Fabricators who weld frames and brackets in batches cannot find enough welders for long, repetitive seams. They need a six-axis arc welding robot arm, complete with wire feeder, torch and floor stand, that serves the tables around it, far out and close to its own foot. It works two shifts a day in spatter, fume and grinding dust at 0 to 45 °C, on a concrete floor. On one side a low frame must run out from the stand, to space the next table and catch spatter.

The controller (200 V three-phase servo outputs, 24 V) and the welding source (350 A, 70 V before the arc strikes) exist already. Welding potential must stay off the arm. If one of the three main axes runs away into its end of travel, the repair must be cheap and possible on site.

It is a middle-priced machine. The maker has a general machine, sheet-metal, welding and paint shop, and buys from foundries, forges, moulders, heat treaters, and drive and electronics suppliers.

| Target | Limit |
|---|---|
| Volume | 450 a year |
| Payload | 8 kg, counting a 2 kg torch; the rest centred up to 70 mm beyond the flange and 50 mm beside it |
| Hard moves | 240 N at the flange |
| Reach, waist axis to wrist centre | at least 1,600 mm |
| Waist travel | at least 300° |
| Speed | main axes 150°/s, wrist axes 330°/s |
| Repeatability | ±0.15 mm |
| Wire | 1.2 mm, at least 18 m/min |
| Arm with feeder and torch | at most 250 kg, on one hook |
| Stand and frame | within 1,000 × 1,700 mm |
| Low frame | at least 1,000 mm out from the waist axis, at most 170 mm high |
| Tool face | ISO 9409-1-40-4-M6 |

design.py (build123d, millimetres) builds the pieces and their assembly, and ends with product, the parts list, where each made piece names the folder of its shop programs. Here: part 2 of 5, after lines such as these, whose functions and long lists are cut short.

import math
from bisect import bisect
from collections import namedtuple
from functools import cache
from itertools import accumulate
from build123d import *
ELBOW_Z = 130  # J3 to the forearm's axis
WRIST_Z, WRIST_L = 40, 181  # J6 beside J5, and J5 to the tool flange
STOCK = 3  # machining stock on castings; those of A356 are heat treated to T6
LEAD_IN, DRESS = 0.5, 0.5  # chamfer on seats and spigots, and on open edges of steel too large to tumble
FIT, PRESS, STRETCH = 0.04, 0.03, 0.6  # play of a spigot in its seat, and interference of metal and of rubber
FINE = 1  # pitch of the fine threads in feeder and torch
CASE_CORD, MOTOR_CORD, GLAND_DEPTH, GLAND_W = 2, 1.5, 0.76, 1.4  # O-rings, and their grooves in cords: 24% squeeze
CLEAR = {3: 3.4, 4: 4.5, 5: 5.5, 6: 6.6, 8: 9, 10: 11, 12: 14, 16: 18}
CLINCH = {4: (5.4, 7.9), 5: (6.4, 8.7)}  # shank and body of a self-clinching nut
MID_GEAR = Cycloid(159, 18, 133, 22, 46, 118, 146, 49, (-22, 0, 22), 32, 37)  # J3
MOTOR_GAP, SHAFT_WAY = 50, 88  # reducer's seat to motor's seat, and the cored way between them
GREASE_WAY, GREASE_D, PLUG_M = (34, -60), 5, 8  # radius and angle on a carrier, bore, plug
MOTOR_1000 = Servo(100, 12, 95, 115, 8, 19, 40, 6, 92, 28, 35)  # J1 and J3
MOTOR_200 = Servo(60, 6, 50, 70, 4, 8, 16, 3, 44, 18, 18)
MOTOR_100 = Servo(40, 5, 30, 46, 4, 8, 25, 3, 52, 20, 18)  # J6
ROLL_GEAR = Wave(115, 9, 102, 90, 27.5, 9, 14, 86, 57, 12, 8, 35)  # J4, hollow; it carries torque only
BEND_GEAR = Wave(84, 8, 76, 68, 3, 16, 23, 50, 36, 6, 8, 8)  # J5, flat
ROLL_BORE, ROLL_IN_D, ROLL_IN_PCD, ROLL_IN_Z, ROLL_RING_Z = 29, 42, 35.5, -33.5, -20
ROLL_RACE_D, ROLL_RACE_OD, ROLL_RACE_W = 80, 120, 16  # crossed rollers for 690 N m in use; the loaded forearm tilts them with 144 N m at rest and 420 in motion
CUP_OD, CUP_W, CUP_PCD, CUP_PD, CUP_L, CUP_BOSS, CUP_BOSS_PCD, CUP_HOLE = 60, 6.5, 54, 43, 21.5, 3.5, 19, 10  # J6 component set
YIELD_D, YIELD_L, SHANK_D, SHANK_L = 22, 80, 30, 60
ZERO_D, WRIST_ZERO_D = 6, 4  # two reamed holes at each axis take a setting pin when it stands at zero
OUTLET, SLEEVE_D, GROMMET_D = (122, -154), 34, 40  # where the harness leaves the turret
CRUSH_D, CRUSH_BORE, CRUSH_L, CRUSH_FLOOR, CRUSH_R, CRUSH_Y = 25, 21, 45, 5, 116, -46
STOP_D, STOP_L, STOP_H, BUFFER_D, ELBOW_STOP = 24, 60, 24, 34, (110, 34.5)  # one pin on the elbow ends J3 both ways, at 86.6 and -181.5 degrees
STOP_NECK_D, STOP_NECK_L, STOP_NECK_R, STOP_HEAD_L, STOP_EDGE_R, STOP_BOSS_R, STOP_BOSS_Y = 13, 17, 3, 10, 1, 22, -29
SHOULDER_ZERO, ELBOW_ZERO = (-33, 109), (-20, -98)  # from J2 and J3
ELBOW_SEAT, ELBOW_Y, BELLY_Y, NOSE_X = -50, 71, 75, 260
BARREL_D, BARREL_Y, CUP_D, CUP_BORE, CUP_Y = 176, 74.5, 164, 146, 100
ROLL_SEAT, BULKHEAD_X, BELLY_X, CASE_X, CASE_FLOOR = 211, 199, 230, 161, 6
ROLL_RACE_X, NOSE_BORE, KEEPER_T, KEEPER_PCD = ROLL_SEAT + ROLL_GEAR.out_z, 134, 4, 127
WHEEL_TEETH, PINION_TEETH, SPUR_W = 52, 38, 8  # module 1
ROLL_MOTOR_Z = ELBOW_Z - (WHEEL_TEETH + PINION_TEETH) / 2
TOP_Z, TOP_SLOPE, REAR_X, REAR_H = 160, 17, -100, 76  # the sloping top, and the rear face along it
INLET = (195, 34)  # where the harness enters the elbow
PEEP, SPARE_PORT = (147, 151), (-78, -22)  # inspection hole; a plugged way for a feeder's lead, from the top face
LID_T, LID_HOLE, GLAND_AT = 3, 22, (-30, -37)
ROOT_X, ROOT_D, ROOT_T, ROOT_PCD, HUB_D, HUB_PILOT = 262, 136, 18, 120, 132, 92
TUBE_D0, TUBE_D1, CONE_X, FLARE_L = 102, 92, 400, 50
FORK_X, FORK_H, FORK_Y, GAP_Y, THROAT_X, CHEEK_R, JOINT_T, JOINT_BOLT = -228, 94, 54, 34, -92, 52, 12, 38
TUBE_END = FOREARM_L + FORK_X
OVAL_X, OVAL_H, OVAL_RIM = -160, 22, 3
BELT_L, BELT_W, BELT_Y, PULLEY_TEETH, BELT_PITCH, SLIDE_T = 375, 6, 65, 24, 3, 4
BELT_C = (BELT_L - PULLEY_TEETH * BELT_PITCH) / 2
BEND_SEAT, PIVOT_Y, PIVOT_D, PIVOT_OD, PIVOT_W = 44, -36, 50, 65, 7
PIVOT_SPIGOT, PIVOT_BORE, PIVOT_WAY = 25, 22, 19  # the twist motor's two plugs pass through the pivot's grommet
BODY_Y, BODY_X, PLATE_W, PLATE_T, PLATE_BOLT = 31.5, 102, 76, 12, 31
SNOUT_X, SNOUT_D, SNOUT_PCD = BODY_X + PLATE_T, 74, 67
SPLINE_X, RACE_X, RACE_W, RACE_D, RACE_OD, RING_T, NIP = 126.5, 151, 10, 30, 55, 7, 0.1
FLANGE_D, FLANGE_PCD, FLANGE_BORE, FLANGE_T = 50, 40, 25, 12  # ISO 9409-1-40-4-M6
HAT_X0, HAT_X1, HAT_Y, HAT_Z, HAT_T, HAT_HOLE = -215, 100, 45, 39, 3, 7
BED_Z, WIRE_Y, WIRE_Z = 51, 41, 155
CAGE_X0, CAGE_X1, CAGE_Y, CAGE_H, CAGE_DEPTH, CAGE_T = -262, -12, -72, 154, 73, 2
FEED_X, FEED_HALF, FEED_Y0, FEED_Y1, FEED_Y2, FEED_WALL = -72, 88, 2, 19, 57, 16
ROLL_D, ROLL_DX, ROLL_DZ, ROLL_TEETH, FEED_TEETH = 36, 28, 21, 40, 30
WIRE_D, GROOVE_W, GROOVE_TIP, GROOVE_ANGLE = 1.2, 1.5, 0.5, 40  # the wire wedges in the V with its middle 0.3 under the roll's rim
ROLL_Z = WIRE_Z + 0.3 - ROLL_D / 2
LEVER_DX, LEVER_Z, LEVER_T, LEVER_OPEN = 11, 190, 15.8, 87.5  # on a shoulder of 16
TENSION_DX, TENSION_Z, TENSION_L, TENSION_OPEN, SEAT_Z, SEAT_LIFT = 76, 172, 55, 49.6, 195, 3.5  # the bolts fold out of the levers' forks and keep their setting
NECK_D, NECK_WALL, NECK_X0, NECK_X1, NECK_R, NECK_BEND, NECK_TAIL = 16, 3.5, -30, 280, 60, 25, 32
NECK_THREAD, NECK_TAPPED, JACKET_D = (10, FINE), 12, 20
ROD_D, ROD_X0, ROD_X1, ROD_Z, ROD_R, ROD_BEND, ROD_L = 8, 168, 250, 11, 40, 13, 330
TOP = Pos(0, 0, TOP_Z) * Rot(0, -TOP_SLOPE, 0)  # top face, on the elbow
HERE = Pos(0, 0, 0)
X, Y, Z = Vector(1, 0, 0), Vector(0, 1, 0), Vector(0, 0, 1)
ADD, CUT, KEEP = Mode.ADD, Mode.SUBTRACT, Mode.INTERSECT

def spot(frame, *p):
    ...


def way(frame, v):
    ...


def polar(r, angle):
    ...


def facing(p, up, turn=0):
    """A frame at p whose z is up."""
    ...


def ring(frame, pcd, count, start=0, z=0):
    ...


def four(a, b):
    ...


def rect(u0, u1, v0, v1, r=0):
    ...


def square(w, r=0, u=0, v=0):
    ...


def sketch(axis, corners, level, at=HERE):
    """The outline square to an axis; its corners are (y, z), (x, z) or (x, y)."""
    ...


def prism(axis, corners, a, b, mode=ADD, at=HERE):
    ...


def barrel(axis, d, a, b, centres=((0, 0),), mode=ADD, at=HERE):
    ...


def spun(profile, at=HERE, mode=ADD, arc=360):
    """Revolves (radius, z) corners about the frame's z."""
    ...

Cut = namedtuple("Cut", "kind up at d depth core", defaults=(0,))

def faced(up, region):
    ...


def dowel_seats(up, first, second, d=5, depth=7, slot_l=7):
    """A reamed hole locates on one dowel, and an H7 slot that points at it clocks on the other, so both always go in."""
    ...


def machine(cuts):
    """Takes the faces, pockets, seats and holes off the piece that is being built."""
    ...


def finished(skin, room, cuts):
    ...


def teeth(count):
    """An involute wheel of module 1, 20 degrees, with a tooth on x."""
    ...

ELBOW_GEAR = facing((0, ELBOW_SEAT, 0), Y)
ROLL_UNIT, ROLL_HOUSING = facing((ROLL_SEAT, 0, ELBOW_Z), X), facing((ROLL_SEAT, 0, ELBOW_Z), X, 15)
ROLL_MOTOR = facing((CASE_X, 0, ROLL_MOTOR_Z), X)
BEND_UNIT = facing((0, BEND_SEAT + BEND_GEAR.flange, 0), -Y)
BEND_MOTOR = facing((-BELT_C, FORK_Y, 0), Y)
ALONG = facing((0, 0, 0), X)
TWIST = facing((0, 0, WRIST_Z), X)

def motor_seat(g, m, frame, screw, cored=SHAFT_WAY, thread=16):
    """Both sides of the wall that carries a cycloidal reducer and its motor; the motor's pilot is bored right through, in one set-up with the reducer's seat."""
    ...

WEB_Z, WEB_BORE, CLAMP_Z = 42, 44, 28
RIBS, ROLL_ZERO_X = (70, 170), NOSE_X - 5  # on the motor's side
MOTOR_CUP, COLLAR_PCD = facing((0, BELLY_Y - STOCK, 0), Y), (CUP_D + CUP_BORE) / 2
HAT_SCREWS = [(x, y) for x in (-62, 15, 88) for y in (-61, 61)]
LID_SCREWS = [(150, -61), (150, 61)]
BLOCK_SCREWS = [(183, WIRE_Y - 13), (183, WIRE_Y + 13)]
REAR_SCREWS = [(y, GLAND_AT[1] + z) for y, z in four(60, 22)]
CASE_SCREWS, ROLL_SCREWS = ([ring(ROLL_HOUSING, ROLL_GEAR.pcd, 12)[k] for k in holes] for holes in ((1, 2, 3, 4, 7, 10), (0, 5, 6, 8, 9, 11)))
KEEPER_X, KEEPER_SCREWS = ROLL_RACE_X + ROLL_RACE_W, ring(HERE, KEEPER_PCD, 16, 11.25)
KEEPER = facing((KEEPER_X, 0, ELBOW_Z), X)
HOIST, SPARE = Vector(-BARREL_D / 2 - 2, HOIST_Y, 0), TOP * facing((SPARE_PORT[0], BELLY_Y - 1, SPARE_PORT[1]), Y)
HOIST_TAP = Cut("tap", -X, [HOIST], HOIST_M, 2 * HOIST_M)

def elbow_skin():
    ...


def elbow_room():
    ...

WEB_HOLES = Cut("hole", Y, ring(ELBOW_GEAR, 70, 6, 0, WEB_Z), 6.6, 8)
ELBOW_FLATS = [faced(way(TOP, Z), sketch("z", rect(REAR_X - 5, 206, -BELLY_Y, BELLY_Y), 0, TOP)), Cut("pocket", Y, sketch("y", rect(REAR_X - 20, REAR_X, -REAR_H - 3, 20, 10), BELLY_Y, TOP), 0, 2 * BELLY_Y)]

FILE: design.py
ELBOW_CUTS = [
    Cut("recess", -Y, [Y * -BELLY_Y], MID_GEAR.od + 2, BELLY_Y + ELBOW_SEAT, MID_GEAR.body - 2 * STOCK),
    Cut("recess", Y, [Y * BELLY_Y], BARREL_D + 1, STOCK, CUP_BORE), Cut("tap", Y, ring(MOTOR_CUP, COLLAR_PCD, 4, 45), 4, 9),
    Cut("recess", Y, [spot(ELBOW_GEAR, 0, 0, MOTOR_GAP + STOCK)], 138, STOCK, SHAFT_WAY),
    *motor_seat(MID_GEAR, MOTOR_1000, ELBOW_GEAR, 6, WEB_BORE, MOTOR_GAP - CLAMP_Z + 3),
    Cut("seat", -Y, [Vector(INLET[0], -BELLY_Y, INLET[1])], GROMMET_D, 24),
    Cut("seat", -Y, [Vector(PEEP[0], -ELBOW_Y, PEEP[1])], 30, 10), Cut("seat", Y, [SPARE.position], LID_HOLE, 26),
    Cut("pocket", -Y, sketch("y", [(58, 132, 4), (72, 109, 4), (92, 112, 4), (88, 132, 4)], -ELBOW_Y), 0, 4),  # notch
    Cut("ream", -Y, [Vector(ELBOW_STOP[0], -BELLY_Y, ELBOW_STOP[1])], STOP_D, STOP_L - STOP_H), Cut("ream", -Y, [Vector(ELBOW_ZERO[0], -72, ELBOW_ZERO[1])], ZERO_D, 15),
    Cut("ream", Y, [Vector(ROLL_ZERO_X, ELBOW_Y, ELBOW_Z)], WRIST_ZERO_D, 8),
    Cut("tap", Y, [Vector(x, BELLY_Y, z) for x in RIBS for z in (114, 152)], 5, 7), Cut("tap", X, [Vector(BELLY_X, -41, 46)], 6, 8),  # for the user's fittings
    faced(X, sketch("x", square(2 * ELBOW_Y + 4, 0, 0, ELBOW_Z), NOSE_X)),
    Cut("recess", X, [Vector(NOSE_X, 0, ELBOW_Z)], NOSE_BORE, NOSE_X - KEEPER_X + NIP, ROLL_GEAR.od - 8),
    Cut("seat", X, [spot(KEEPER, 0, 0, -NIP)], ROLL_RACE_OD, ROLL_RACE_W - NIP, ROLL_GEAR.od - 8), Cut("tap", X, [spot(KEEPER, p - Z * NIP) for p in KEEPER_SCREWS], 3, 10),
    Cut("recess", X, [Vector(ROLL_RACE_X, 0, ELBOW_Z)], ROLL_GEAR.od + 0.5, ROLL_RACE_X - ROLL_SEAT, ROLL_GEAR.body - 8),
    Cut("seat", X, [ROLL_UNIT.position], ROLL_GEAR.body, 16, ROLL_GEAR.body - 2 * STOCK), Cut("back", X, [Vector(BULKHEAD_X, 0, ELBOW_Z)], ROLL_GEAR.od + 2, 10, 80),
    Cut("hole", X, CASE_SCREWS, CLEAR[4], 13), Cut("tap", X, ROLL_SCREWS, 4, 13.5),
    Cut("tap", way(TOP, Z), [spot(TOP, *p, 0) for p in HAT_SCREWS + LID_SCREWS], 6, 14),
    Cut("tap", way(TOP, Z), [spot(TOP, *p, 0) for p in BLOCK_SCREWS], 5, 10),
    Cut("tap", way(TOP, -X), [spot(TOP, REAR_X, *p) for p in REAR_SCREWS], 4, 9)]


def make_elbow_housing():
    return finished(elbow_skin(), elbow_room(), [WEB_HOLES, *ELBOW_FLATS, *ELBOW_CUTS, HOIST_TAP])


def make_elbow_lid():
    with BuildPart() as lid:
        prism("z", rect(-76, 199, -ELBOW_Y, ELBOW_Y, 6), 0, LID_T)
        barrel("z", CLEAR[6], 0, LID_T, HAT_SCREWS + LID_SCREWS, CUT)
        barrel("z", CLEAR[5], 0, LID_T, BLOCK_SCREWS, CUT)
        barrel("z", LID_HOLE, 0, LID_T, mode=CUT)
    return lid.part


def make_rear_cover():
    with BuildPart() as cover:
        prism("z", rect(-68, 68, GLAND_AT[1] - 30, GLAND_AT[1] + 30, 6), 0, LID_T)
        barrel("z", CLEAR[4], 0, LID_T, REAR_SCREWS, CUT)
        barrel("z", 28, 0, LID_T, [GLAND_AT], CUT)
    return cover.part


CASE_SIDE = [(50, ELBOW_Z + 57, 40), (50, 84, 12), (32, 70, 10), (32, ROLL_MOTOR_Z - 32, 8)]
CASE_SHAPE = [(-y, z, r) for y, z, r in CASE_SIDE] + CASE_SIDE[::-1]
CASE_STEP = ROLL_SEAT - ROLL_GEAR.below - 0.5  # clear of the reducer's back, so that the case's screws clamp the bulkhead
LINER_SEAL, NIPPLE = (28, 35, 4), facing((CASE_X, -25, PEEP[1]), -X, 180)
CASE_VENT = facing((CASE_X, -NIPPLE.position.Y, PEEP[1]), -X)  # the grease's outlet, under the lid; its plug is out while the case is filled
CASE_CUTS = [
    Cut("spigot", X, [Vector(BULKHEAD_X, 0, ELBOW_Z)], ROLL_GEAR.od - 2, STOCK + 2, 170),
    Cut("seat", X, [Vector(BULKHEAD_X, 0, ELBOW_Z)], ROLL_GEAR.body, BULKHEAD_X - CASE_STEP),
    Cut("recess", X, [Vector(CASE_STEP, 0, ELBOW_Z)], 76, CASE_STEP - CASE_X - CASE_FLOOR),
    Cut("seat", X, [Vector(CASE_X + CASE_FLOOR, 0, ELBOW_Z)], *LINER_SEAL[1:]), Cut("recess", X, [Vector(CASE_X + CASE_FLOOR - LINER_SEAL[2], 0, ELBOW_Z)], LINER_SEAL[0] + 2, 2.5),
    Cut("tap", X, [p - X * (ROLL_SEAT - BULKHEAD_X) for p in CASE_SCREWS], 4, 11),
    Cut("recess", -X, [ROLL_MOTOR.position], MOTOR_200.pilot + 2 * GLAND_W * MOTOR_CORD, GLAND_DEPTH * MOTOR_CORD),
    Cut("seat", -X, [spot(ROLL_MOTOR, 0, 0, GLAND_DEPTH * MOTOR_CORD)], MOTOR_200.pilot, 19),  # blind, so that the grease stays in
    Cut("tap", -X, ring(ROLL_MOTOR, MOTOR_200.pcd, 4, 45), MOTOR_200.screw, CASE_FLOOR + 2), Cut("tap", -X, [NIPPLE.position], 6, CASE_FLOOR + 2),
    Cut("tap", -X, [CASE_VENT.position], PLUG_M, CASE_FLOOR + 3)]


def make_roll_gear_case():
    with BuildPart() as case:
        prism("x", CASE_SHAPE, CASE_X, BULKHEAD_X)
        machine(CASE_CUTS)
    return case.part


# ---------------------------------------------------------------- forearm tube and fork
ROOT_SCREWS = [polar(ROOT_PCD / 2, a + s) for a in (45, 135, 225, 315) for s in (-13, 13)]
ROOT_PIN = polar(ROOT_PCD / 2, 90)
JOINT_PINS = [(0, -39), (0, 39)]


@cache
def tube_skin():
    with BuildPart() as tube:
        spun([(0, ROOT_X - STOCK), (ROOT_D / 2, ROOT_X - STOCK), (ROOT_D / 2, ROOT_X + ROOT_T + 3, 20), (57, 330, 200), (TUBE_D0 / 2, CONE_X, 300), (TUBE_D1 / 2, TUBE_END - JOINT_T + 1), (0, TUBE_END - JOINT_T + 1)], ALONG)
        for turn in (45, 135, 225, 315):  # scallops for the screws
            prism("z", [(51.3, -21, 6), (75, -49), (75, 49), (51.3, 21, 6)], ROOT_X + ROOT_T + 2, CONE_X + 20, CUT, ALONG * Rot(0, 0, turn))
        loft([sketch("x", square(TUBE_D1 - 2, 44), TUBE_END - FLARE_L), sketch("x", square(FORK_H, 9), TUBE_END - JOINT_T)])
        for y, z in four(JOINT_BOLT + 13, JOINT_BOLT + 13):  # the flare's corners are notched for the fork's screws
            prism("x", square(40, 7, y, z), TUBE_END - FLARE_L, TUBE_END - JOINT_T, CUT)
        prism("x", square(FORK_H, 9), TUBE_END - JOINT_T, TUBE_END + STOCK)
    return tube.part


@cache
def tube_room():
    with BuildPart() as room:
        spun([(0, ROOT_X - 80), (43, ROOT_X - 80), (43, ROOT_X + 20), (44.5, CONE_X), (40, TUBE_END - 30, 10), (32, TUBE_END - 16, 10), (32, TUBE_END + 50), (0, TUBE_END + 50)], ALONG)
    return room.part


TUBE_CUTS = [
    faced(-X, sketch("x", square(ROOT_D + 2, 60), ROOT_X)), Cut("seat", -X, [X * ROOT_X], HUB_PILOT, 4, 86),
    Cut("hole", -X, [Vector(ROOT_X, *p) for p in ROOT_SCREWS], CLEAR[6], ROOT_T + 1), Cut("ream", -X, [Vector(ROOT_X, *ROOT_PIN)], 5, 7),
    Cut("back", -X, [X * (ROOT_X + ROOT_T) + Vector(0, *p).normalized() * (ROOT_PCD / 2 + 12.5) for p in ROOT_SCREWS], 36, 4, 36),  # seats of the heads
    faced(X, sketch("x", square(FORK_H + 2), TUBE_END)),
    Cut("hole", X, [Vector(TUBE_END, *p) for p in four(JOINT_BOLT, JOINT_BOLT)], CLEAR[6], JOINT_T + 1), *dowel_seats(X, *[Vector(TUBE_END, *p) for p in JOINT_PINS])]


def make_forearm_tube():  # too long to stand in the mill
    return finished(tube_skin(), tube_room(), TUBE_CUTS)


OVAL_SCREWS = [(x, z) for x in (-140, -40) for z in (-41.5, 41.5)]
SLIDE_SCREWS, CHEEK_CORE = [(-109, -22), (-109, 22), (-100, 0)], 55
SLIDE_TAPS = [(p.X, p.Z) for p in ring(BEND_MOTOR, MOTOR_200.pcd, 4, 45)]
BEND_ZERO_Z = -42
CHEEK_CLIP, CHEEK_CLIP_D = facing((-84, -FORK_Y, 0), -Y, -90), 10  # holds the twist motor's leads under the near cover
FORK_TAP = Cut("tap", Z, [Vector(FORK_X + 15, 0, FORK_H / 2)], 5, 8)  # for the user's fittings


def oval(a, b):
    """The outline that a cheek and its cover share."""
    prism("y", [(OVAL_X - FORK_H / 2, -FORK_H / 2, FORK_H / 2), (0, -FORK_H / 2), (0, FORK_H / 2), (OVAL_X - FORK_H / 2, FORK_H / 2, FORK_H / 2)], a, b)
    barrel("y", 2 * CHEEK_R, a, b)


@cache
def fork_skin():
    h = FORK_H / 2
    with BuildPart() as fork:
        oval(-FORK_Y - STOCK, FORK_Y + STOCK)
        loft([sketch("x", square(FORK_H, 9), FORK_X - STOCK), sketch("x", rect(1 - FORK_Y, FORK_Y - 1, -h, h, 9), OVAL_X)])
        prism("z", rect(THROAT_X, 80, -GAP_Y, GAP_Y, 8), -60, 60, CUT)
    return fork.part


@cache
def fork_room():
    with BuildPart() as room:
        prism("x", rect(-43, 43, -39, 39, 14), FORK_X + 20, THROAT_X - 8)
        fillet([e for f in room.faces().filter_by(Axis.X) for e in f.edges()], 4)
        barrel("x", 64, FORK_X - 80, FORK_X + 25)
        prism("y", [(-BELT_C - 42, -33, 22), (34 - BELT_C, -33, 12), (34 - BELT_C, 33, 12), (-BELT_C - 42, 33, 22)], 30, 110)
        barrel("y", CHEEK_CORE, -140, 110)
        prism("y", rect(OVAL_X - 36, OVAL_X + 25, -25, 25, 24), -140, -30)  # for the leads, and for fingers at the plugs
    return room.part


FORK_CUTS = [
    *[cut for up in (Y, -Y) for cut in (faced(up, sketch("y", rect(-210, 54, -54, 54), up.Y * FORK_Y)), Cut("tap", up, [Vector(x, up.Y * FORK_Y, z) for x, z in OVAL_SCREWS], 4, 9))],
    Cut("recess", Y, [Y * FORK_Y], BEND_GEAR.od + 1, FORK_Y - BEND_SEAT, CHEEK_CORE), Cut("seat", Y, [Y * BEND_SEAT], BEND_GEAR.body, 11, CHEEK_CORE),
    Cut("tap", Y, ring(BEND_UNIT, BEND_GEAR.pcd, 12, 0, BEND_GEAR.flange), 3, 11.5),
    Cut("tap", Y, [Vector(x, FORK_Y, z) for x, z in SLIDE_SCREWS], 4, 13),
    Cut("seat", -Y, [Y * -FORK_Y], PIVOT_OD - PRESS, FORK_Y + PIVOT_Y, CHEEK_CORE), Cut("recess", -Y, [Y * PIVOT_Y], PIVOT_OD - 4, 3, CHEEK_CORE),
    Cut("ream", -Y, [Vector(0, -FORK_Y, BEND_ZERO_Z)], WRIST_ZERO_D, FORK_Y - GAP_Y + 1), Cut("tap", -Y, [CHEEK_CLIP.position], 5, 10),
    faced(-X, sketch("x", square(FORK_H + 4), FORK_X)),
    Cut("tap", -X, [Vector(FORK_X, *p) for p in four(JOINT_BOLT, JOINT_BOLT)], 6, 15), Cut("ream", -X, [Vector(FORK_X, *p) for p in JOINT_PINS], 5, 6)]


def make_fork():
    return finished(fork_skin(), fork_room(), [*FORK_CUTS, FORK_TAP])


def crown(inset, low):
    """The raised part of an oval cover: two round ends and a waist that clears the screws."""
    def level(y):
        g = inset + (y - FORK_Y) * math.tan(math.radians(4))
        rear, front, waist = 41 - g, CHEEK_R - 2 - g, 37 - g
        side = [Edge.make_spline([(OVAL_X, rear), (OVAL_X + 30, waist)], [X, X]), Edge.make_line((OVAL_X + 30, waist), (-50, waist)), Edge.make_spline([(-50, waist), polar(front, 120)], [X, (*polar(1, 30), 0)])]
        ends = [Edge.make_three_point_arc(polar(front, 120), (front, 0), polar(front, -120)), Edge.make_three_point_arc((OVAL_X, -rear), (OVAL_X - rear, 0), (OVAL_X, rear))]
        return Face(Wire([*side, *ends, *[e.mirror(Plane.XZ) for e in side]])).moved(Pos(0, y, 0) * Plane.XZ.location)
    r, top = 8 - inset, FORK_Y + OVAL_H - inset
    with BuildPart() as shell:
        loft([level(low), level(top)], ruled=True)
        fillet(shell.faces().sort_by(Axis.Y)[-1].edges(), r)
    return shell.part


@cache
def oval_skin():
    with BuildPart() as cover:
        oval(FORK_Y - STOCK, FORK_Y + OVAL_RIM)
        add(crown(0, FORK_Y + 1))
    return cover.part


OVAL_WALL = 3.5
OVAL_CUTS = [faced(-Y, sketch("y", rect(-210, 54, -54, 54), FORK_Y)), Cut("hole", -Y, [Vector(x, FORK_Y, z) for x, z in OVAL_SCREWS], CLEAR[4], OVAL_RIM + 1),
             Cut("recess", Y, [Vector(x, FORK_Y + OVAL_H, z) for x, z in OVAL_SCREWS], 8, OVAL_H - OVAL_RIM + 0.5)]


def oval_room():
    return crown(OVAL_WALL, FORK_Y - 2 * STOCK)


def make_oval_cover():
    return finished(oval_skin(), oval_room(), OVAL_CUTS)


def make_bend_motor_plate():  # its slots set the belt's tension
    with BuildPart() as plate:
        prism("z", [(-BELT_C - 31, -30, 9), (-92, -30, 5), (-92, 30, 5), (-BELT_C - 31, 30, 9)], 0, SLIDE_T)
        barrel("z", MOTOR_200.pilot + 0.4, 0, SLIDE_T, [(-BELT_C, 0)], CUT)
        barrel("z", MOTOR_200.screw, 0, SLIDE_T, SLIDE_TAPS, CUT)
        for x, y in SLIDE_SCREWS:
            prism("z", rect(x - 4.25, x + 4.25, y - 2.25, y + 2.25, 2.25), 0, SLIDE_T, CUT)
    return plate.part


# ---------------------------------------------------------------- wrist
OUTPUT_Y, SCREW_Y = BEND_SEAT + BEND_GEAR.flange - BEND_GEAR.out_z, 23
PIVOT = facing((0, -BODY_Y, 0), -Y)
WRIST_TAPS = [Vector(2, -31, 58), Vector(50, -31, 60)]  # for the user's fittings; the first is plugged
PLATE_SHAPE, PLATE_SCREWS = square(PLATE_W, 7), four(PLATE_BOLT, PLATE_BOLT)
PLATE_PINS, PLATE_SPIGOT = [(-PLATE_BOLT, 0), (PLATE_BOLT, 0)], 2  # dowels to the wrist body, and the spigot that centres the motor in the nose


@cache
def wrist_skin():
    y = BODY_Y + STOCK
    with BuildPart() as wrist:
        prism("x", rect(-31, 31, WRIST_Z - 36, WRIST_Z + 37, 12), -11, BODY_X - 10)
        fillet(wrist.faces().sort_by(Axis.X)[0].edges(), 8)
        spun([(0, -y), (48, -y), (48, -18, 2), (44, -14, 2), (44, 12, 2), (48, 16, 2), (48, y), (0, y)], facing((0, 0, 0), Y, 90))
        for side in (-1, 1):  # ribs
            prism("y", [(-35, 22), (-8, 64), (-8, 22)], side * 8 - 2.5, side * 8 + 2.5)
        prism("z", PLATE_SHAPE, BODY_X - 14, BODY_X + STOCK, at=TWIST)
    return wrist.part


@cache
def wrist_room():
    with BuildPart() as room:
        prism("x", rect(-24, 24, WRIST_Z - 30, WRIST_Z + 28, 6), 28, BODY_X + 80)
        prism("x", rect(-22, 22, WRIST_Z - 30, WRIST_Z + 28, 6), -3, 30)
        spun([(0, -22), (37, -22, 4), (37, 22, 4), (0, 22)], facing((0, 0, 0), Y, 90))
        barrel("y", 18, -120, 0)
    return room.part


WRIST_CUTS = [
    Cut("recess", Y, [Y * (BODY_Y + STOCK)], 100, STOCK), Cut("seat", Y, [Y * BODY_Y], BEND_GEAR.out_d, BODY_Y - OUTPUT_Y),
    Cut("hole", Y, ring(BEND_UNIT, BEND_GEAR.out_pcd, 6, 0, BEND_GEAR.out_z), CLEAR[4], 8),
    Cut("recess", -Y, [Y * (-BODY_Y - STOCK)], 100, STOCK), Cut("seat", -Y, [PIVOT.position], PIVOT_SPIGOT, 11, 18),
    Cut("recess", -Y, ring(PIVOT, BEND_GEAR.out_pcd, 6), 8.5, BODY_Y + SCREW_Y),  # the driver's way to the output screws
    Cut("tap", -Y, ring(PIVOT, BEND_GEAR.out_pcd, 3, 30), 4, 11), Cut("ream", -Y, [Vector(0, -BODY_Y, BEND_ZERO_Z)], WRIST_ZERO_D, 6), Cut("tap", -Y, WRIST_TAPS, 5, 11),
    faced(X, sketch("x", square(PLATE_W + 2, 0, 0, WRIST_Z), BODY_X)), Cut("tap", X, [spot(TWIST, *p, BODY_X) for p in PLATE_SCREWS], 4, 10),
    Cut("ream", X, [spot(TWIST, *p, BODY_X) for p in PLATE_PINS], 5, 6)]


def make_wrist_body():
    return finished(wrist_skin(), wrist_room(), WRIST_CUTS)


PLATE_CUTS = [
    Cut("spigot", Z, [Z * (PLATE_T + PLATE_SPIGOT)], CUP_OD - FIT / 2, PLATE_SPIGOT, 110), Cut("seat", Z, [Z * (PLATE_T + PLATE_SPIGOT)], MOTOR_100.pilot, PLATE_T + PLATE_SPIGOT + 0.5),
    Cut("sink", -Z, [Z * 0], MOTOR_100.pilot, LEAD_IN), *dowel_seats(-Z, *[Vector(*p, 0) for p in PLATE_PINS]), Cut("hole", -Z, [Vector(*p, 0) for p in PLATE_SCREWS], CLEAR[4], PLATE_T + 0.5),
    Cut("hole", -Z, ring(HERE, SNOUT_PCD, 8, 22.5), CLEAR[3], PLATE_T + 0.5), Cut("recess", -Z, ring(HERE, SNOUT_PCD, 8, 22.5), 6.5, 4),
    Cut("tap", -Z, ring(HERE, MOTOR_100.pcd, 4, 45), MOTOR_100.screw, 8.5)]


def make_twist_motor_plate():
    with BuildPart() as plate:
        prism("z", PLATE_SHAPE, 0, PLATE_T + PLATE_SPIGOT)
        machine(PLATE_CUTS)
    return plate.part


# ---------------------------------------------------------------- turned pieces: steps (diameter, up to z) outside and inside, and their holes
Turned = namedtuple("Turned", "outer inner cuts", defaults=((),))
BREAK = 0.4


def contour(steps, side):
    """(radius, z) along the steps with their edges broken; side is 1 outside and -1 in a bore. A step (d0, d1, z) is a cone."""
    points, z0 = [], 0
    for k, step in enumerate(steps):
        r0, r1, z1 = step[0] / 2, step[-2] / 2, step[-1]
        starts = r0 and (k == 0 or side * (r0 - steps[k - 1][-2] / 2) > BREAK)
        ends = r1 and (k == len(steps) - 1 or side * (r1 - steps[k + 1][0] / 2) > BREAK)
        points += [(r0 - side * BREAK, z0), (r0, z0 + BREAK)] if starts else [(r0, z0)]
        points += [(r1, z1 - BREAK), (r1 - side * BREAK, z1)] if ends else [(r1, z1)]
        z0 = z1
    return list(dict.fromkeys(points))


def is_drilled(t):
    """A bore that is too narrow or too long for a boring bar."""
    return max(step[0] for step in t.inner) < max(13, t.outer[-1][-1] / 5)


def turned(t):
    bore = [(t.inner[0][0] / 2, z) for z in (0, t.outer[-1][-1])] if is_drilled(t) else contour(t.inner, -1)
    with BuildPart() as piece:
        spun(contour(t.outer, 1) + bore[::-1])
        machine(t.cuts)
    return piece.part


def geared(t, count, width, keyed=False):
    with BuildPart() as gear:
        add(turned(t))
        extrude(Face(Wire.make_circle(count), [teeth(count).outer_wire()]), width, dir=Z, mode=CUT)
        if keyed:
            prism("z", rect(0, KEYWAY_TO, -MOTOR_200.key / 2, MOTOR_200.key / 2), 0, t.outer[-1][-1], CUT)
    return gear.part


def pinion_blank(count, width, hub_d, hub):
    """A keyed slip fit on its motor's shaft, with a set screw in the hub."""
    return Turned([(count + 2, width), (hub_d, width + hub)], [(MOTOR_200.shaft, width + hub)], [Cut("tap", -X, [Vector(-hub_d / 2, 0, width + hub / 2)], 4, hub_d / 2 - 2)])


# A fine thread from its free end to z; one outside ends in a relief before its shoulder.
Fine = namedtuple("Fine", "male d start end")
RELIEF_W, RELIEF_DEPTH = 2, 0.8


def run_out(f):
    return f.end + f.male * math.copysign(RELIEF_W, f.start - f.end)


def threaded(t, fines):
    with BuildPart() as piece:
        add(turned(t))
        for f in fines:
            spun(rect(f.d / 2 - RELIEF_DEPTH, f.d, f.end, run_out(f)) if f.male else rect(0, f.d / 2, f.start, f.end), mode=CUT)
    return piece.part

KEYWAY_TO = MOTOR_200.shaft / 2 + 1.4
HUB_SPIGOT, HUB_GRIP = 2.5, 28
HUB_X = ROLL_RACE_X - HUB_SPIGOT
HUB_T, LINER_D, LINER_BORE, LINER_SEAT, LINER_GRIP, LINER_X = ROOT_X - HUB_X, LINER_SEAL[0], 23, 28.5, 25, CASE_X - 3
LINER_L = ROOT_X + 3 - LINER_X  # up to its collar; the cone at its tip opens the seal's lip
CABLE_LINER = Turned([(LINER_D - 2, LINER_D, 4), (LINER_D, LINER_L - LINER_GRIP - 1), (LINER_D, LINER_SEAT + PRESS, LINER_L - LINER_GRIP), (LINER_SEAT + PRESS, LINER_L), (32, LINER_L + 2)],
                     [(LINER_BORE, LINER_L - 2), (LINER_BORE, LINER_BORE + 4, LINER_L + 2)])
HUB_SCREWS = ring(HERE, ROLL_GEAR.out_pcd, ROLL_GEAR.out_n, 0, HUB_SPIGOT + HUB_GRIP)
RING_PCD = 65
FLANGE_X = SPLINE_X + CUP_L - 3
# The journals of hub and flange are shorter than their bearings by the nip, so that their screws clamp the inner rings.
# The hub's is g5 and slides in by hand, since a press would bear on the rollers; its twelve screws keep the ring from creeping.
ROLL_HUB = Turned([(ROLL_GEAR.shaft + 5 - FIT, HUB_SPIGOT + NIP), (ROLL_RACE_D - FIT / 2, KEEPER_X - HUB_X), (ROLL_RACE_D + 11, HUB_T - 13), (HUB_D, HUB_T), (HUB_PILOT - FIT, HUB_T + 3)], [(LINER_SEAT, HUB_T + 3)], [
    Cut("recess", Z, ring(HERE, ROLL_GEAR.out_pcd, ROLL_GEAR.out_n, 0, HUB_T + 3), 8, HUB_T + 3 - HUB_SPIGOT - HUB_GRIP), Cut("hole", Z, HUB_SCREWS, CLEAR[4], HUB_GRIP + 0.5),
    Cut("tap", Z, [Vector(*p, HUB_T) for p in ROOT_SCREWS], 6, 15), Cut("ream", Z, [Vector(*ROOT_PIN, HUB_T)], 5, 6), Cut("ream", X, [Vector(HUB_D / 2, 0, ROLL_ZERO_X - HUB_X)], WRIST_ZERO_D, 8)])
COLLAR_L = CUP_Y - BELLY_Y + STOCK
MOTOR_COLLAR = Turned([(BARREL_D, 8), (BARREL_D, CUP_D, 14), (CUP_D, COLLAR_L)], [(CUP_BORE, COLLAR_L)], [Cut("hole", Z, ring(HERE, COLLAR_PCD, 4, 45, COLLAR_L), CLEAR[4], COLLAR_L + 1)])
ROLL_WHEEL = Turned([(WHEEL_TEETH + 2, SPUR_W)], [(ROLL_BORE, SPUR_W - 2), (ROLL_IN_D, SPUR_W)], [Cut("hole", -Z, ring(HERE, ROLL_IN_PCD, 6), CLEAR[3], SPUR_W - 1)])
ROLL_PINION = pinion_blank(PINION_TEETH, SPUR_W + 1, 18, 6.5)
PIVOT_L = 3 - PIVOT_Y - BODY_Y + PIVOT_W + 2  # its bearing floats, since the reducer's holds the wrist sideways
WRIST_PIVOT = Turned([(PIVOT_SPIGOT - FIT, 3), (PIVOT_D - FIT / 2, PIVOT_L - 1.5), (PIVOT_D + 4, PIVOT_L)], [(PIVOT_BORE, PIVOT_L)], [Cut("hole", Z, ring(HERE, BEND_GEAR.out_pcd, 3, 30, PIVOT_L), CLEAR[4], PIVOT_L - 2)])
SNOUT_L = RACE_X + RACE_W - NIP - SNOUT_X  # the bearing stands proud, so that its ring clamps it
SNOUT = Turned([(SNOUT_D, SNOUT_L)], [(CUP_OD, SPLINE_X - SNOUT_X), (47, RACE_X - SNOUT_X), (RACE_OD, SNOUT_L)], [
    Cut("tap", -Z, ring(HERE, SNOUT_PCD, 8, 22.5), 3, 9), Cut("tap", -Z, ring(HERE, CUP_PCD, 12, 0, SPLINE_X - SNOUT_X), 3, 7), Cut("tap", Z, ring(HERE, RING_PCD, 8, 0, SNOUT_L), 3, 8),
    Cut("ream", Y, [Vector(0, SNOUT_D / 2, 29)], WRIST_ZERO_D, 6)])  # a gauge with two pins goes into this hole and the flange's
BEARING_RING = Turned([(SNOUT_D, RING_T)], [(47, 2), (52, RING_T)], [
    Cut("recess", Z, ring(HERE, RING_PCD, 8, 0, RING_T), 6, 3), Cut("hole", Z, ring(HERE, RING_PCD, 8, 0, RING_T - 3), CLEAR[3], 4.5)])
FLANGE_L = WRIST_L - FLANGE_X
TOOL_FLANGE = Turned([(CUP_HOLE - FIT / 2, RACE_X + NIP - FLANGE_X), (RACE_D + 0.01, RACE_X + RACE_W - FLANGE_X), (40, FLANGE_L - FLANGE_T), (FLANGE_D - FIT, FLANGE_L)], [(0, FLANGE_L)], [
    Cut("tap", -Z, ring(HERE, CUP_BOSS_PCD, 6, 0, RACE_X + NIP - FLANGE_X), 5, 11), Cut("seat", Z, [Z * FLANGE_L], FLANGE_BORE, 6),
    Cut("tap", Z, ring(HERE, FLANGE_PCD, 4, 45, FLANGE_L), 6, 8), Cut("ream", Z, [Vector(FLANGE_PCD / 2, 0, FLANGE_L)], 6, 6), Cut("ream", Y, [Vector(0, FLANGE_D / 2, FLANGE_L - 8)], WRIST_ZERO_D, 6)])
FEED_GEAR_Y, FEED_GEAR_W, GROOVE_DEPTH = FEED_Y1 + 1, 10, (GROOVE_W - GROOVE_TIP) / 2 / math.tan(math.radians(GROOVE_ANGLE / 2))
ROLL_L, ROLL_BUSH = 28.8, (10, 14, 10)  # on two sintered bushes and a shoulder of 30
FEED_ROLL = Turned([(ROLL_TEETH + 2, FEED_GEAR_W), (ROLL_D, ROLL_L)], [(ROLL_BUSH[1], ROLL_L)])
FEED_PINION = pinion_blank(FEED_TEETH, FEED_GEAR_W, 24, 8)
KNOB = Turned([(14, 4), (22, 19), (22, 14, 24)], [(0, 24)], [Cut("tap", -Z, [Z * 0], 5, 17)])
SPRING_D, SPRING_WIRE, SPRING_COILS, SPRING_L, SPRING_FREE, SEAT_T = 11, 1.6, 5, 18, 23, 2  # 80 N on the lever, 300 N on the wire
SPRING_SEAT = Turned([(12, SEAT_T), (7.4, SEAT_T + SPRING_L - SEAT_LIFT)], [(5.2, SEAT_T + SPRING_L - SEAT_LIFT)])
GUIDE_SEAT, GUIDE_TAIL, GUIDE_L, GUIDE_BORE, NIPPLE_X, NIPPLE_L = 27, 61, 81, 6, ROLL_DX + 11, 72
LINER_TAP, GAS_TAP = Cut("tap", Y, [Vector(0, 12, 32.5)], 4, 11.5), Cut("tap", X, [Vector(12, 0, 40)], 5, 12)
GUIDE_D, PLUG_TURN = 14, -30  # the outlet plug's turn about the wire
WIRE_GUIDE = Turned([(GUIDE_D - FIT, GUIDE_SEAT), (24, GUIDE_TAIL), (NECK_D, GUIDE_L)], [(GUIDE_BORE, GUIDE_L)], [LINER_TAP, GAS_TAP])
POST_MOUTH = [Vector(-7, 0, WIRE_Y - FEED_Y1)]
GUIDE_POST = Turned([(14, 30)], [(0, 30)], [Cut("tap", -Z, [Z * 0], 4, 9), Cut("hole", -X, POST_MOUTH, 2.5, 15), Cut("sink", -X, POST_MOUTH, 2.5, 2.5)])  # funnelled, so that curved wire finds it
TIP_HOLDER = Turned([(10, 10), (NECK_D, 13), (12, 28), (10.5, 44)], [(5, 44)], [Cut("tap", Z, [Z * 44], 6, 9), Cut("hole", X, [Vector(5.25, 0, 31)], 2, 11)])
TIP_THREADS = [Fine(True, NECK_THREAD[0], 0, 10), Fine(True, 12, 28, 13)]
NOZZLE_BUSH, BUSH_THREADS = Turned([(22, 10), (18, 22)], [(12 - FINE, 15), (14, 22)]), [Fine(False, 12, 15, 0), Fine(True, 18, 22, 10)]
NOZZLE, NOZZLE_THREADS = Turned([(22, 29), (22, 18, 45)], [(18 - FINE, 29), (18 - FINE, 15, 45)]), [Fine(False, 18, 0, 14)]
STOP_PRESS = 0.05  # u6 in H7, which stays tight in warm aluminium
STOP_PIN = Turned([(STOP_D + STOP_PRESS, STOP_L)], [(0, STOP_L)])
STOP_NECK = (STOP_L - STOP_HEAD_L - STOP_NECK_L, STOP_L - STOP_HEAD_L)
WAIST_PIN = Turned([(SHANK_D - FIT, SHANK_L), (SHANK_D - FIT, YIELD_D, SHANK_L + 10), (YIELD_D, SHANK_L + YIELD_L)], [(0, SHANK_L + YIELD_L)])
CRUSH_CUP = Turned([(CRUSH_D, CRUSH_L)], [(6.5, CRUSH_L)], [Cut("recess", Z, [Z * CRUSH_L], CRUSH_BORE, CRUSH_L - CRUSH_FLOOR)])


def make_stop_pin():
    with BuildPart() as pin:
        add(turned(STOP_PIN))
        spun(rect(STOP_NECK_D / 2, STOP_D, *STOP_NECK, STOP_NECK_R), mode=CUT)
        shoulders = pin.faces().filter_by(Axis.Z).sort_by(Axis.Z)[1:-1]
        fillet([f.outer_wire().edge() for f in shoulders], STOP_EDGE_R)
    return pin.part


def make_waist_stop_pin():
    return turned(WAIST_PIN)


def make_crush_cup():
    return turned(CRUSH_CUP)


def make_motor_collar():  # screwed on, so that the housing fits the vise
    return turned(MOTOR_COLLAR)


def make_roll_hub():  # clamps the crossed rollers' inner ring against the reducer's output, with flange sealant between the two
    return turned(ROLL_HUB)


def drilled_ring(size, holes):
    with BuildPart() as flat:
        add(bush(*size))
        machine([holes])
    return flat.part


KEEPER_RING = (ROLL_RACE_OD - 9, NOSE_BORE - 0.5, KEEPER_T), Cut("hole", -Z, KEEPER_SCREWS, CLEAR[3], KEEPER_T + 1)
RACE_WASHER = (CUP_HOLE + 0.5, 37, 3), Cut("hole", -Z, ring(HERE, CUP_BOSS_PCD, 6), CLEAR[5], 4)


def make_roll_bearing_ring():  # clamps the split outer ring in the elbow's nose
    return drilled_ring(*KEEPER_RING)


def make_cable_liner():  # keeps the wrist's leads off the spinning shaft, and the gear case's seal runs on it
    return turned(CABLE_LINER)


def make_roll_wheel():
    return geared(ROLL_WHEEL, WHEEL_TEETH, SPUR_W)


def make_roll_pinion():
    return geared(ROLL_PINION, PINION_TEETH, SPUR_W + 1, keyed=True)


def make_wrist_pivot():  # hollow, for the twist motor's leads
    return turned(WRIST_PIVOT)


def make_wrist_nose():
    return turned(SNOUT)


def make_bearing_ring():
    return turned(BEARING_RING)


def make_tool_flange():
    return turned(TOOL_FLANGE)


def make_race_washer():  # clamps the inner ring of the flange's bearing
    return drilled_ring(*RACE_WASHER)


# ---------------------------------------------------------------- wire feeder
BED_SCREWS = [(82, -24), (82, 24), (-172, 16), (-200, 16)]
STAND_SCREWS = [(FEED_X + x, 32) for x in (-55, 0, 55)]
CAGE_SCREWS = [(x, CAGE_Y + 16) for x in (-235, -137, -39)]
VALVE, VALVE_FEET = (50, 36), [(15, -15), (-15, 15)]
VALVE_SCREWS = [(VALVE[0] + x, VALVE[1] + y) for x, y in VALVE_FEET]
HAT_BRIM = ELBOW_Y - 1
# The welding cable is clamped on a stay in line with its terminal, inside the plane that the upper arm sweeps
STAY, STAY_W, STAY_FOOT, STAY_H, STAY_T = Pos(80, -8, BED_Z) * Rot(0, 0, -41), 28, 20, 67, 3
STAY_HOLES, STAY_NUT, BOOT_D = [(-13, 14), (1, 14)], (1, 58), 30
TERMINAL_W, TERMINAL_L, TERMINAL_BEND = 22, 58, 45
STAY_X0, STAY_SCREWS = STAY_NUT[0] + 8 - STAY_W, [(p.X, p.Y) for p in (spot(STAY, *hole) for hole in STAY_HOLES)]


def bracket_blank():
    t, r = HAT_T, HAT_T
    half = [(HAT_BRIM, LID_T), (HAT_BRIM, LID_T + t), (HAT_Y, LID_T + t, r), (HAT_Y, HAT_Z, r + t)]
    under = [(HAT_Y - t, HAT_Z - t, r), (HAT_Y - t, LID_T, r + t)]
    other = lambda side: [(-c[0], *c[1:]) for c in side[::-1]]
    with BuildPart() as bracket:
        prism("x", half + other(half) + other(under) + under, HAT_X0, HAT_X1)
        barrel("z", HAT_HOLE, 0, 10, HAT_SCREWS, CUT)
        barrel("z", CLINCH[5][0], HAT_Z - t, HAT_Z, BED_SCREWS, CUT)
    return bracket.part


def make_feeder_bracket():
    with BuildPart() as bracket:
        add(bracket_blank())
        cut = [f for axis in (Axis.X, Axis.Y) for end in (0, -1) for f in bracket.faces().group_by(axis)[end]]
        chamfer(list(dict.fromkeys(e for f in cut for e in f.edges())), DRESS)
    return bracket.part


BED_SHAPE = [(CAGE_X0, CAGE_Y, 4), (CAGE_X1, CAGE_Y, 4), (CAGE_X1 + 40, -HAT_Y, 20), (HAT_X1, -HAT_Y, 4), (HAT_X1, 60, 4), (CAGE_X0, 60, 4)]
BED_T, SUNK = BED_Z - HAT_Z, 8  # the heads of the feeder's screws stay 3 above the bracket
BED_CUTS = [Cut("hole", -Z, [Vector(*p, HAT_Z) for p in BED_SCREWS + STAND_SCREWS], CLEAR[5], BED_T + 0.5), Cut("recess", -Z, [Vector(*p, HAT_Z) for p in STAND_SCREWS], 10, SUNK),
            Cut("hole", -Z, [Vector(*p, HAT_Z) for p in CAGE_SCREWS], CLEAR[4], BED_T + 0.5), Cut("tap", -Z, [Vector(*p, HAT_Z) for p in VALVE_SCREWS + STAY_SCREWS], 4, BED_T + 0.5)]


def make_feeder_insulator():
    with BuildPart() as bed:
        prism("z", BED_SHAPE, HAT_Z, BED_Z)
        machine(BED_CUTS)
    return bed.part


def make_cable_stay():
    t = r = STAY_T
    with BuildPart() as stay:
        prism("x", [(STAY_FOOT, 0), (STAY_FOOT, t), (t, t, r), (t, STAY_H), (0, STAY_H), (0, 0, r + t)], STAY_X0, STAY_X0 + STAY_W)
        barrel("z", CLEAR[4], 0, t, STAY_HOLES, CUT)
        barrel("y", CLINCH[5][0], 0, t, [STAY_NUT], CUT)
    return stay.part


# The cage lies on its face: x from its front to its rear, y up, z toward the feeder.
CAGE_L, CAGE_R, CAGE_FOOT = CAGE_X1 - CAGE_X0, CAGE_T, 26
CAGE_CORNER = CAGE_T + CAGE_R + 0.6
COLUMNS = [(22 + 54 * k, 66 + 54 * k) for k in range(4)]
FACE_SLOTS = [(a, b, 30 + 11.5 * k, 37.5 + 11.5 * k) for a, b in COLUMNS for k in range(10) if a == COLUMNS[0][0] or k not in (5, 6)]
FLANGE_ROWS = [(13, 36), (42, 65)]
REAR_SLOTS = [(a, b, 30 + 11.5 * k, 37.5 + 11.5 * k) for a, b in FLANGE_ROWS for k in range(10)]
FRONT_SLOTS = [(13 + 11.5 * k, 20.5 + 11.5 * k, *rows) for k in range(5) for rows in ((30, 83.5), (87.5, 141))]
PANEL_AT, PANEL_T, SOCKET_EAR, EAR_T = (207, 57), 3, Vector(-4.5, 12, 7), 3.5  # the plate that carries the motor's socket, and the socket's ear
PANEL_SCREWS = [(PANEL_AT[0] + x, PANEL_AT[1] + y) for x, y in four(12, 32)]
PANEL_SOCKET = Plane((*PANEL_AT, PANEL_T - SOCKET_EAR.X), x_dir=Z, z_dir=-Y).location
PANEL_TAPS = [Cut("tap", -Z, [Vector(*p) for p in PANEL_SCREWS], 4, 5), Cut("tap", -Z, [spot(PANEL_SOCKET, SOCKET_EAR) - Z * PANEL_T], 3, 5)]
PANEL_SHAPE = rect(PANEL_AT[0] - 19, PANEL_AT[0] + 19, PANEL_AT[1] - 39, PANEL_AT[1] + 39, 3)


def make_feeder_cage():
    t, r, c = CAGE_T, CAGE_R, CAGE_CORNER
    flange = lambda edge, out, high: [(edge - out * c, 0), (edge, 0, r + t), (edge, high), (edge - out * t, high), (edge - out * t, t, r), (edge - out * c, t)]
    with BuildPart() as cage:
        prism("z", rect(c, CAGE_L - c, c, CAGE_H - c), 0, t)
        for edge, out in ((0, -1), (CAGE_L, 1)):
            prism("y", flange(edge, out, CAGE_DEPTH), c, CAGE_H - c)
        for edge, out, high in ((0, -1, CAGE_FOOT), (CAGE_H, 1, CAGE_DEPTH)):
            prism("x", flange(edge, out, high), c, CAGE_L - c)
        extrude([sketch("z", rect(*s, 1), 0) for s in FACE_SLOTS], t, dir=Z, mode=CUT)
        for x, slots in ((0, FRONT_SLOTS), (CAGE_L - t, REAR_SLOTS)):
            extrude([sketch("x", rect(y0, y1, z0, z1, 1), x) for z0, z1, y0, y1 in slots], t, dir=X, mode=CUT)
        barrel("z", CLEAR[4], 0, t, PANEL_SCREWS, CUT)
        barrel("y", CLINCH[4][0], 0, t, [(CAGE_X1 - x, y - CAGE_Y) for x, y in CAGE_SCREWS], CUT)
    return cage.part


def make_feeder_socket_plate():
    with BuildPart() as panel:
        prism("z", PANEL_SHAPE, 0, PANEL_T)
        machine(PANEL_TAPS)
    return panel.part


FEED_MOTOR = facing((FEED_X, FEED_Y0, ROLL_Z - ROLL_DZ), Y)
FEED_MOTOR_SCREWS = [polar(40, a) for a in (20, 90, 160)]
FEED_TOP, WALL_TOP, LEVER_Y, REST_Z = 196, 177, FEED_Y1 + LEVER_T / 2, LEVER_Z + 12
FEED_SHAPE = [(FEED_X + x, z, r) for x, z, r in ((-FEED_HALF, BED_Z, 3), (FEED_HALF, BED_Z, 3), (FEED_HALF, FEED_TOP - 8, 3), (0, REST_Z + 9, 30), (-FEED_HALF, FEED_TOP - 8, 3))]
SIDES, BACK_T, GUARD_T = (-1, 1), FEED_Y1 - FEED_Y0, 3
GUARD_SCREWS, POST_SCREW = [(FEED_X + s * (FEED_HALF - FEED_WALL / 2), 100) for s in SIDES], Vector(FEED_X, FEED_Y1 - 9, WIRE_Z)  # live metal stays 3 short of the motor's face
INSERTS, INSERT_D = [Vector(FEED_X + s * dx, FEED_Y1, z) for dx, z in ((ROLL_DX, ROLL_Z), (LEVER_DX, LEVER_Z)) for s in SIDES], 12
HINGES, INLET_SCREW = [Vector(FEED_X + s * TENSION_DX, FEED_Y2, TENSION_Z) for s in SIDES], Vector(FEED_X - FEED_HALF + FEED_WALL / 2, FEED_Y2, WIRE_Z)
OUTLET_FACE = facing((FEED_X + FEED_HALF, WIRE_Y, WIRE_Z), X)
POWER_T, POWER_BOLT, POWER_TURN, POWER_SCREWS, COVER_SCREW = 14, -27, 210, [(-31, -27), (-14, -27)], (-22, -43)
FEED_CUTS = [
    Cut("pocket", Y, sketch("y", rect(FEED_X - FEED_HALF + FEED_WALL, FEED_X + FEED_HALF - FEED_WALL, BED_Z + 14, REST_Z + 12, 11), FEED_Y2), 0, FEED_Y2 - FEED_Y1),
    Cut("pocket", Z, sketch("z", rect(FEED_X - FEED_HALF - 2, FEED_X + FEED_HALF + 2, FEED_Y1, FEED_Y1 + 17), REST_Z + 12), 0, REST_Z + 12 - WALL_TOP),  # the levers' way; in front of it the end walls stay high and keep fingers out
    Cut("seat", -Y, [FEED_MOTOR.position], 36, BACK_T + 0.5), Cut("hole", -Y, [spot(FEED_MOTOR, *p, 0) for p in FEED_MOTOR_SCREWS], CLEAR[5], BACK_T + 1),
    Cut("recess", Y, INSERTS, INSERT_D - 1, 14), Cut("ream", Y, HINGES, 5, 42), Cut("ream", Y, [Vector(FEED_X, FEED_Y1, REST_Z)], 5, 14),
    Cut("recess", -Y, [Vector(FEED_X, FEED_Y0, WIRE_Z)], 8, POST_SCREW.Y - FEED_Y0), Cut("hole", -Y, [POST_SCREW], CLEAR[4], 10), Cut("tap", Y, [Vector(x, FEED_Y2, z) for x, z in GUARD_SCREWS], 4, 11),
    *[Cut("ream", X * s, [Vector(FEED_X + s * FEED_HALF, WIRE_Y, WIRE_Z)], GUIDE_D, FEED_WALL + 1) for s in SIDES], Cut("tap", Y, [INLET_SCREW], 5, 12),
    Cut("tap", X, [spot(OUTLET_FACE, *p) for p in POWER_SCREWS], 5, 13), Cut("tap", X, [spot(OUTLET_FACE, *COVER_SCREW)], 4, 11),
    *[Cut("pocket", Z, sketch("z", rect(TENSION_DX - 9, TENSION_DX + 9.5, -3.5, 3.5, 3.4), WALL_TOP, Pos(FEED_X, LEVER_Y) * Rot(0, 0, turn)), 0, 12) for turn in (0, 180)],  # slots for the tension bolts
    Cut("tap", -Z, [Vector(*p, BED_Z) for p in STAND_SCREWS], 5, 16)]


def make_feeder_body():  # of laminate, as is the pinion, so that the wire's potential doesn't reach the motor
    with BuildPart() as feeder:
        prism("y", FEED_SHAPE, FEED_Y0, FEED_Y2)
        machine(FEED_CUTS)
    return feeder.part


def make_feeder_guard():  # keeps fingers out of the gears
    return plate(rect(FEED_X - FEED_HALF, FEED_X + FEED_HALF, BED_Z + 1, FEED_TOP, 3), GUARD_T, CLEAR[4], GUARD_SCREWS)


IDLER_Z, LEVER_END = WIRE_Z + (WIRE_D + 30) / 2, TENSION_DX + 9  # a 30 mm bearing on the wire
LEVER_SHAPE = [(LEVER_DX - 9, LEVER_Z + 9, 9), (LEVER_DX - 9, LEVER_Z - 7, 9), (ROLL_DX - 6, IDLER_Z - 9, 7), (ROLL_DX + 8, IDLER_Z - 9, 7), (ROLL_DX + 20, SEAT_Z - 12, 10), (LEVER_END, SEAT_Z - 12, 3),
               (LEVER_END, SEAT_Z + 1.2, 0.5), (LEVER_END - 2.2, SEAT_Z, 4.5), (TENSION_DX - 14, SEAT_Z, 20), (ROLL_DX + 8, LEVER_Z + 9, 20)]  # a lip keeps the spring's seat on the fork
# A folded sheet on each lever's front closes the way down to its roll; it is the same from both ends, so it fits either lever
SHIELD_X, SHIELD_T, SHIELD_L, SHIELD_Y, SHIELD_LIFT, SHIELD_SCREWS = 37, 1.5, 63, 21, 8.5, [(-9, 2), (9, 2)]
LEVER_CUTS = [Cut("ream", Y, [Vector(LEVER_DX, LEVER_T / 2, LEVER_Z)], 10, LEVER_T + 0.5), Cut("tap", Y, [Vector(ROLL_DX, LEVER_T / 2, IDLER_Z)], 8, LEVER_T + 0.5),
              Cut("tap", Y, [Vector(SHIELD_X + x, LEVER_T / 2, LEVER_Z + z) for x, z in SHIELD_SCREWS], 4, LEVER_T + 0.5),
              Cut("pocket", Z, sketch("z", rect(TENSION_DX - 2.8, LEVER_END + 5, -3, 3, 2.9), SEAT_Z + 1.5), 0, 14)]


def make_pressure_lever():  # of laminate, so that its spring and bolt aren't live
    with BuildPart() as lever:
        prism("y", LEVER_SHAPE, -LEVER_T / 2, LEVER_T / 2)
        machine(LEVER_CUTS)
    return lever.part


def make_roll_shield():
    t, low, half = SHIELD_T, SHIELD_LIFT, SHIELD_L / 2
    with BuildPart() as shield:
        prism("x", [(0, -3), (t, -3), (t, low, t), (SHIELD_Y, low), (SHIELD_Y, low + t), (0, low + t, 2 * t)], -16, 16)
        prism("z", rect(-half, half, 2 * t + 0.5, SHIELD_Y), low, low + t)
        barrel("y", CLEAR[4], 0, t, SHIELD_SCREWS, CUT)
    return shield.part


def make_spring_seat():
    return turned(SPRING_SEAT)


def make_pressure_spring():
    return bush(SPRING_D - 2 * SPRING_WIRE, SPRING_D, SPRING_L)


def make_tension_knob():
    return turned(KNOB)


def make_feed_roll():
    with BuildPart() as roll:
        add(geared(FEED_ROLL, ROLL_TEETH, FEED_GEAR_W))
        flank = [(ROLL_D / 2 - GROOVE_DEPTH, GROOVE_TIP / 2), (ROLL_D / 2, GROOVE_W / 2), (ROLL_D, GROOVE_W / 2)]
        spun(flank + [(r, -z) for r, z in flank[::-1]], Pos(0, 0, WIRE_Y - FEED_GEAR_Y), CUT)
    return roll.part


FEED_HUB = FEED_PINION.outer[-1][-1]
FEED_KEYWAY = [Cut("pocket", up, sketch("z", rect(0, KEYWAY_TO + 1.2, -MOTOR_200.key / 2, MOTOR_200.key / 2, 1.4), z), 0, FEED_HUB / 2 + 0.5) for up, z in ((Z, FEED_HUB), (-Z, 0))]


def make_feed_pinion():
    with BuildPart() as pinion:
        add(geared(FEED_PINION, FEED_TEETH, FEED_GEAR_W))
        machine(FEED_KEYWAY)
    return pinion.part


def make_wire_guide():  # the plug on the wire conduit's end, and on the torch cable's, where it also takes in current and gas
    return turned(WIRE_GUIDE)


def make_guide_post():
    return turned(GUIDE_POST)


POWER_PINCH, POWER_SUNK = Vector(16, -17, POWER_T / 2), 6.5


def power_shape(grown=0):
    return rect(-38 - grown, POWER_PINCH.X + grown, -34 - grown, 12 + grown, 3 + grown)


POWER_CUTS = [Cut("seat", Z, [Z * POWER_T], GUIDE_D, POWER_T + 0.5), Cut("tap", Z, [Vector(POWER_BOLT, 0, POWER_T)], 10, POWER_T + 0.5),
              Cut("hole", Z, [Vector(*p, POWER_T) for p in POWER_SCREWS], CLEAR[5], POWER_T + 0.5), Cut("recess", Z, [Vector(*p, POWER_T) for p in POWER_SCREWS], 10, 5.5),
              Cut("pocket", Z, sketch("z", rect(-2.5, 2.5, -39, -3, 2.4), POWER_T), 0, POWER_T + 0.5),
              Cut("recess", X, [POWER_PINCH], 11, POWER_SUNK), Cut("hole", X, [POWER_PINCH], CLEAR[6], 15), Cut("tap", X, [POWER_PINCH - X * 18.5], 6, 15)]


def make_power_lug():  # a slit block, screwed to the body, that clamps the torch cable's plug
    with BuildPart() as lug:
        prism("z", power_shape(), 0, POWER_T)
        machine(POWER_CUTS)
    return lug.part


def make_terminal_cover():  # over the power lug and its bolt, up to the welding cable's boot, and over the outlet plug, up to the torch cable's sleeve
    hood, roof, gap, wall = Pos(POWER_BOLT, 0) * Rot(0, 0, POWER_TURN), POWER_T + 15, 0.5, 2
    plug, end = Pos(0, 0, POWER_T - GUIDE_SEAT) * Rot(0, 0, PLUG_TURN), POWER_T - GUIDE_SEAT + GUIDE_TAIL - FEED_SOCKET[1] - gap
    with BuildPart() as cover:
        prism("z", square(16, 4, *COVER_SCREW), 0, 3)
        for g, mode in ((gap + wall, ADD), (gap, CUT)):
            prism("z", power_shape(g), 0, POWER_T + g, mode)
            prism("z", [(28, -11 - g), (28, 11 + g), (-11 - g, 11 + g, 10 + g), (-11 - g, -11 - g, 10 + g)], 0, roof + g, mode, hood)
            prism("y", [(5 - g, roof), (28, roof), (28, roof + (23 + g) * math.tan(math.radians(TERMINAL_BEND)))], -11 - g, 11 + g, mode, hood)  # over the terminal's barrel
        barrel("z", 28, POWER_T + 1, end)
        barrel("z", 25, 0, end, mode=CUT)
        prism("z", rect(0, 20, -5, 5), GAS_TAP.at[0].Z - 5, GUIDE_TAIL, CUT, plug)  # for the gas barb
        barrel("y", 5, 0, 20, [(0, LINER_TAP.at[0].Z)], CUT, plug)  # for the liner's set screw
        barrel("z", CLEAR[4], 0, 3, [COVER_SCREW], CUT)
        barrel("x", 7, 0, 20, [(POWER_PINCH.Y, POWER_PINCH.Z)], CUT)  # for the key
    return cover.part


BLOCK_SHAPE, BLOCK_Z = rect(ROD_X0, ROD_X0 + 30, WIRE_Y - 20, WIRE_Y + 20, 4), ROD_Z + 11
ROD_SCREWS = [(ROD_X0 + x, WIRE_Y) for x in (8, 22)]
BLOCK_CUTS = [Cut("hole", Z, [Vector(*p, BLOCK_Z) for p in BLOCK_SCREWS], CLEAR[5], BLOCK_Z - LID_T + 0.5), Cut("tap", Z, [Vector(*p, BLOCK_Z) for p in ROD_SCREWS], 5, 9),
              Cut("hole", X, [Vector(ROD_X0 + 30, WIRE_Y, ROD_Z)], ROD_D + 0.1, 30.5)]


def make_rod_block():
    with BuildPart() as block:
        prism("z", BLOCK_SHAPE, LID_T, BLOCK_Z)
        machine(BLOCK_CUTS)
    return block.part


def bend_end(run, radius, angle, tail):
    """The end of a rod that runs along x, bends toward y and runs on."""
    return Pos(run, radius, 0) * Rot(0, 0, angle) * Pos(tail, -radius, 0)


def bent(d, bore, run, radius, angle, tail):
    with BuildPart() as rod:
        with BuildLine() as path:
            Line((0, 0), (run, 0))
            ThreePointArc(*[bend_end(run, radius, a, 0).position for a in (0, angle / 2, angle)])
            Line(*[bend_end(run, radius, angle, t).position for t in (0, tail)])
        with BuildSketch(Plane.YZ):
            Circle(d / 2)
            if bore:
                Circle(bore / 2, mode=CUT)
        sweep(path=path.wire())
    return rod.part


ROD = (ROD_X1 - ROD_X0, ROD_R, ROD_BEND, ROD_L)
NECK = (NECK_X1 - NECK_X0, NECK_R, NECK_BEND, NECK_TAIL)
TORCH_CABLE_D, COLLAR_Z, ROD_BACK = 26, 26, way(Rot(0, -ROD_BEND, 0), -X)
ROD_SOCKET = Cut("recess", ROD_BACK, [ROD_BACK * 28], ROD_D, 28)


def make_support_rod():
    return bent(ROD_D, 0, *ROD)


def collar_skin():
    with BuildPart() as collar:
        spun([(0, -34), (18, -34), (23, -22), (23, 22), (18, 34), (0, 34)], facing((0, 0, COLLAR_Z), X))
        extrude(sketch("y", [(-24, -16, 3), (8, -8, 3), (20, 12), (-24, 12)], 0), 9, both=True, taper=3)
    return collar.part


def pin(profile, at=HERE):
    """A core pin of a mould, from (radius, z) corners."""
    with BuildPart() as core:
        spun([(0, profile[0][1]), *profile, (0, profile[-1][1])], at)
    return core.part


def collar_pins():
    r = TORCH_CABLE_D / 2 + 1
    return [pin([(r, 0), (r + 1, 34), (17.5, 34), (18.5, 60)], facing((0, 0, COLLAR_Z), X * s)) for s in SIDES]


def make_cable_collar():  # on the rod's end; the torch cable runs along x
    return finished(collar_skin(), collar_pins(), [ROD_SOCKET])
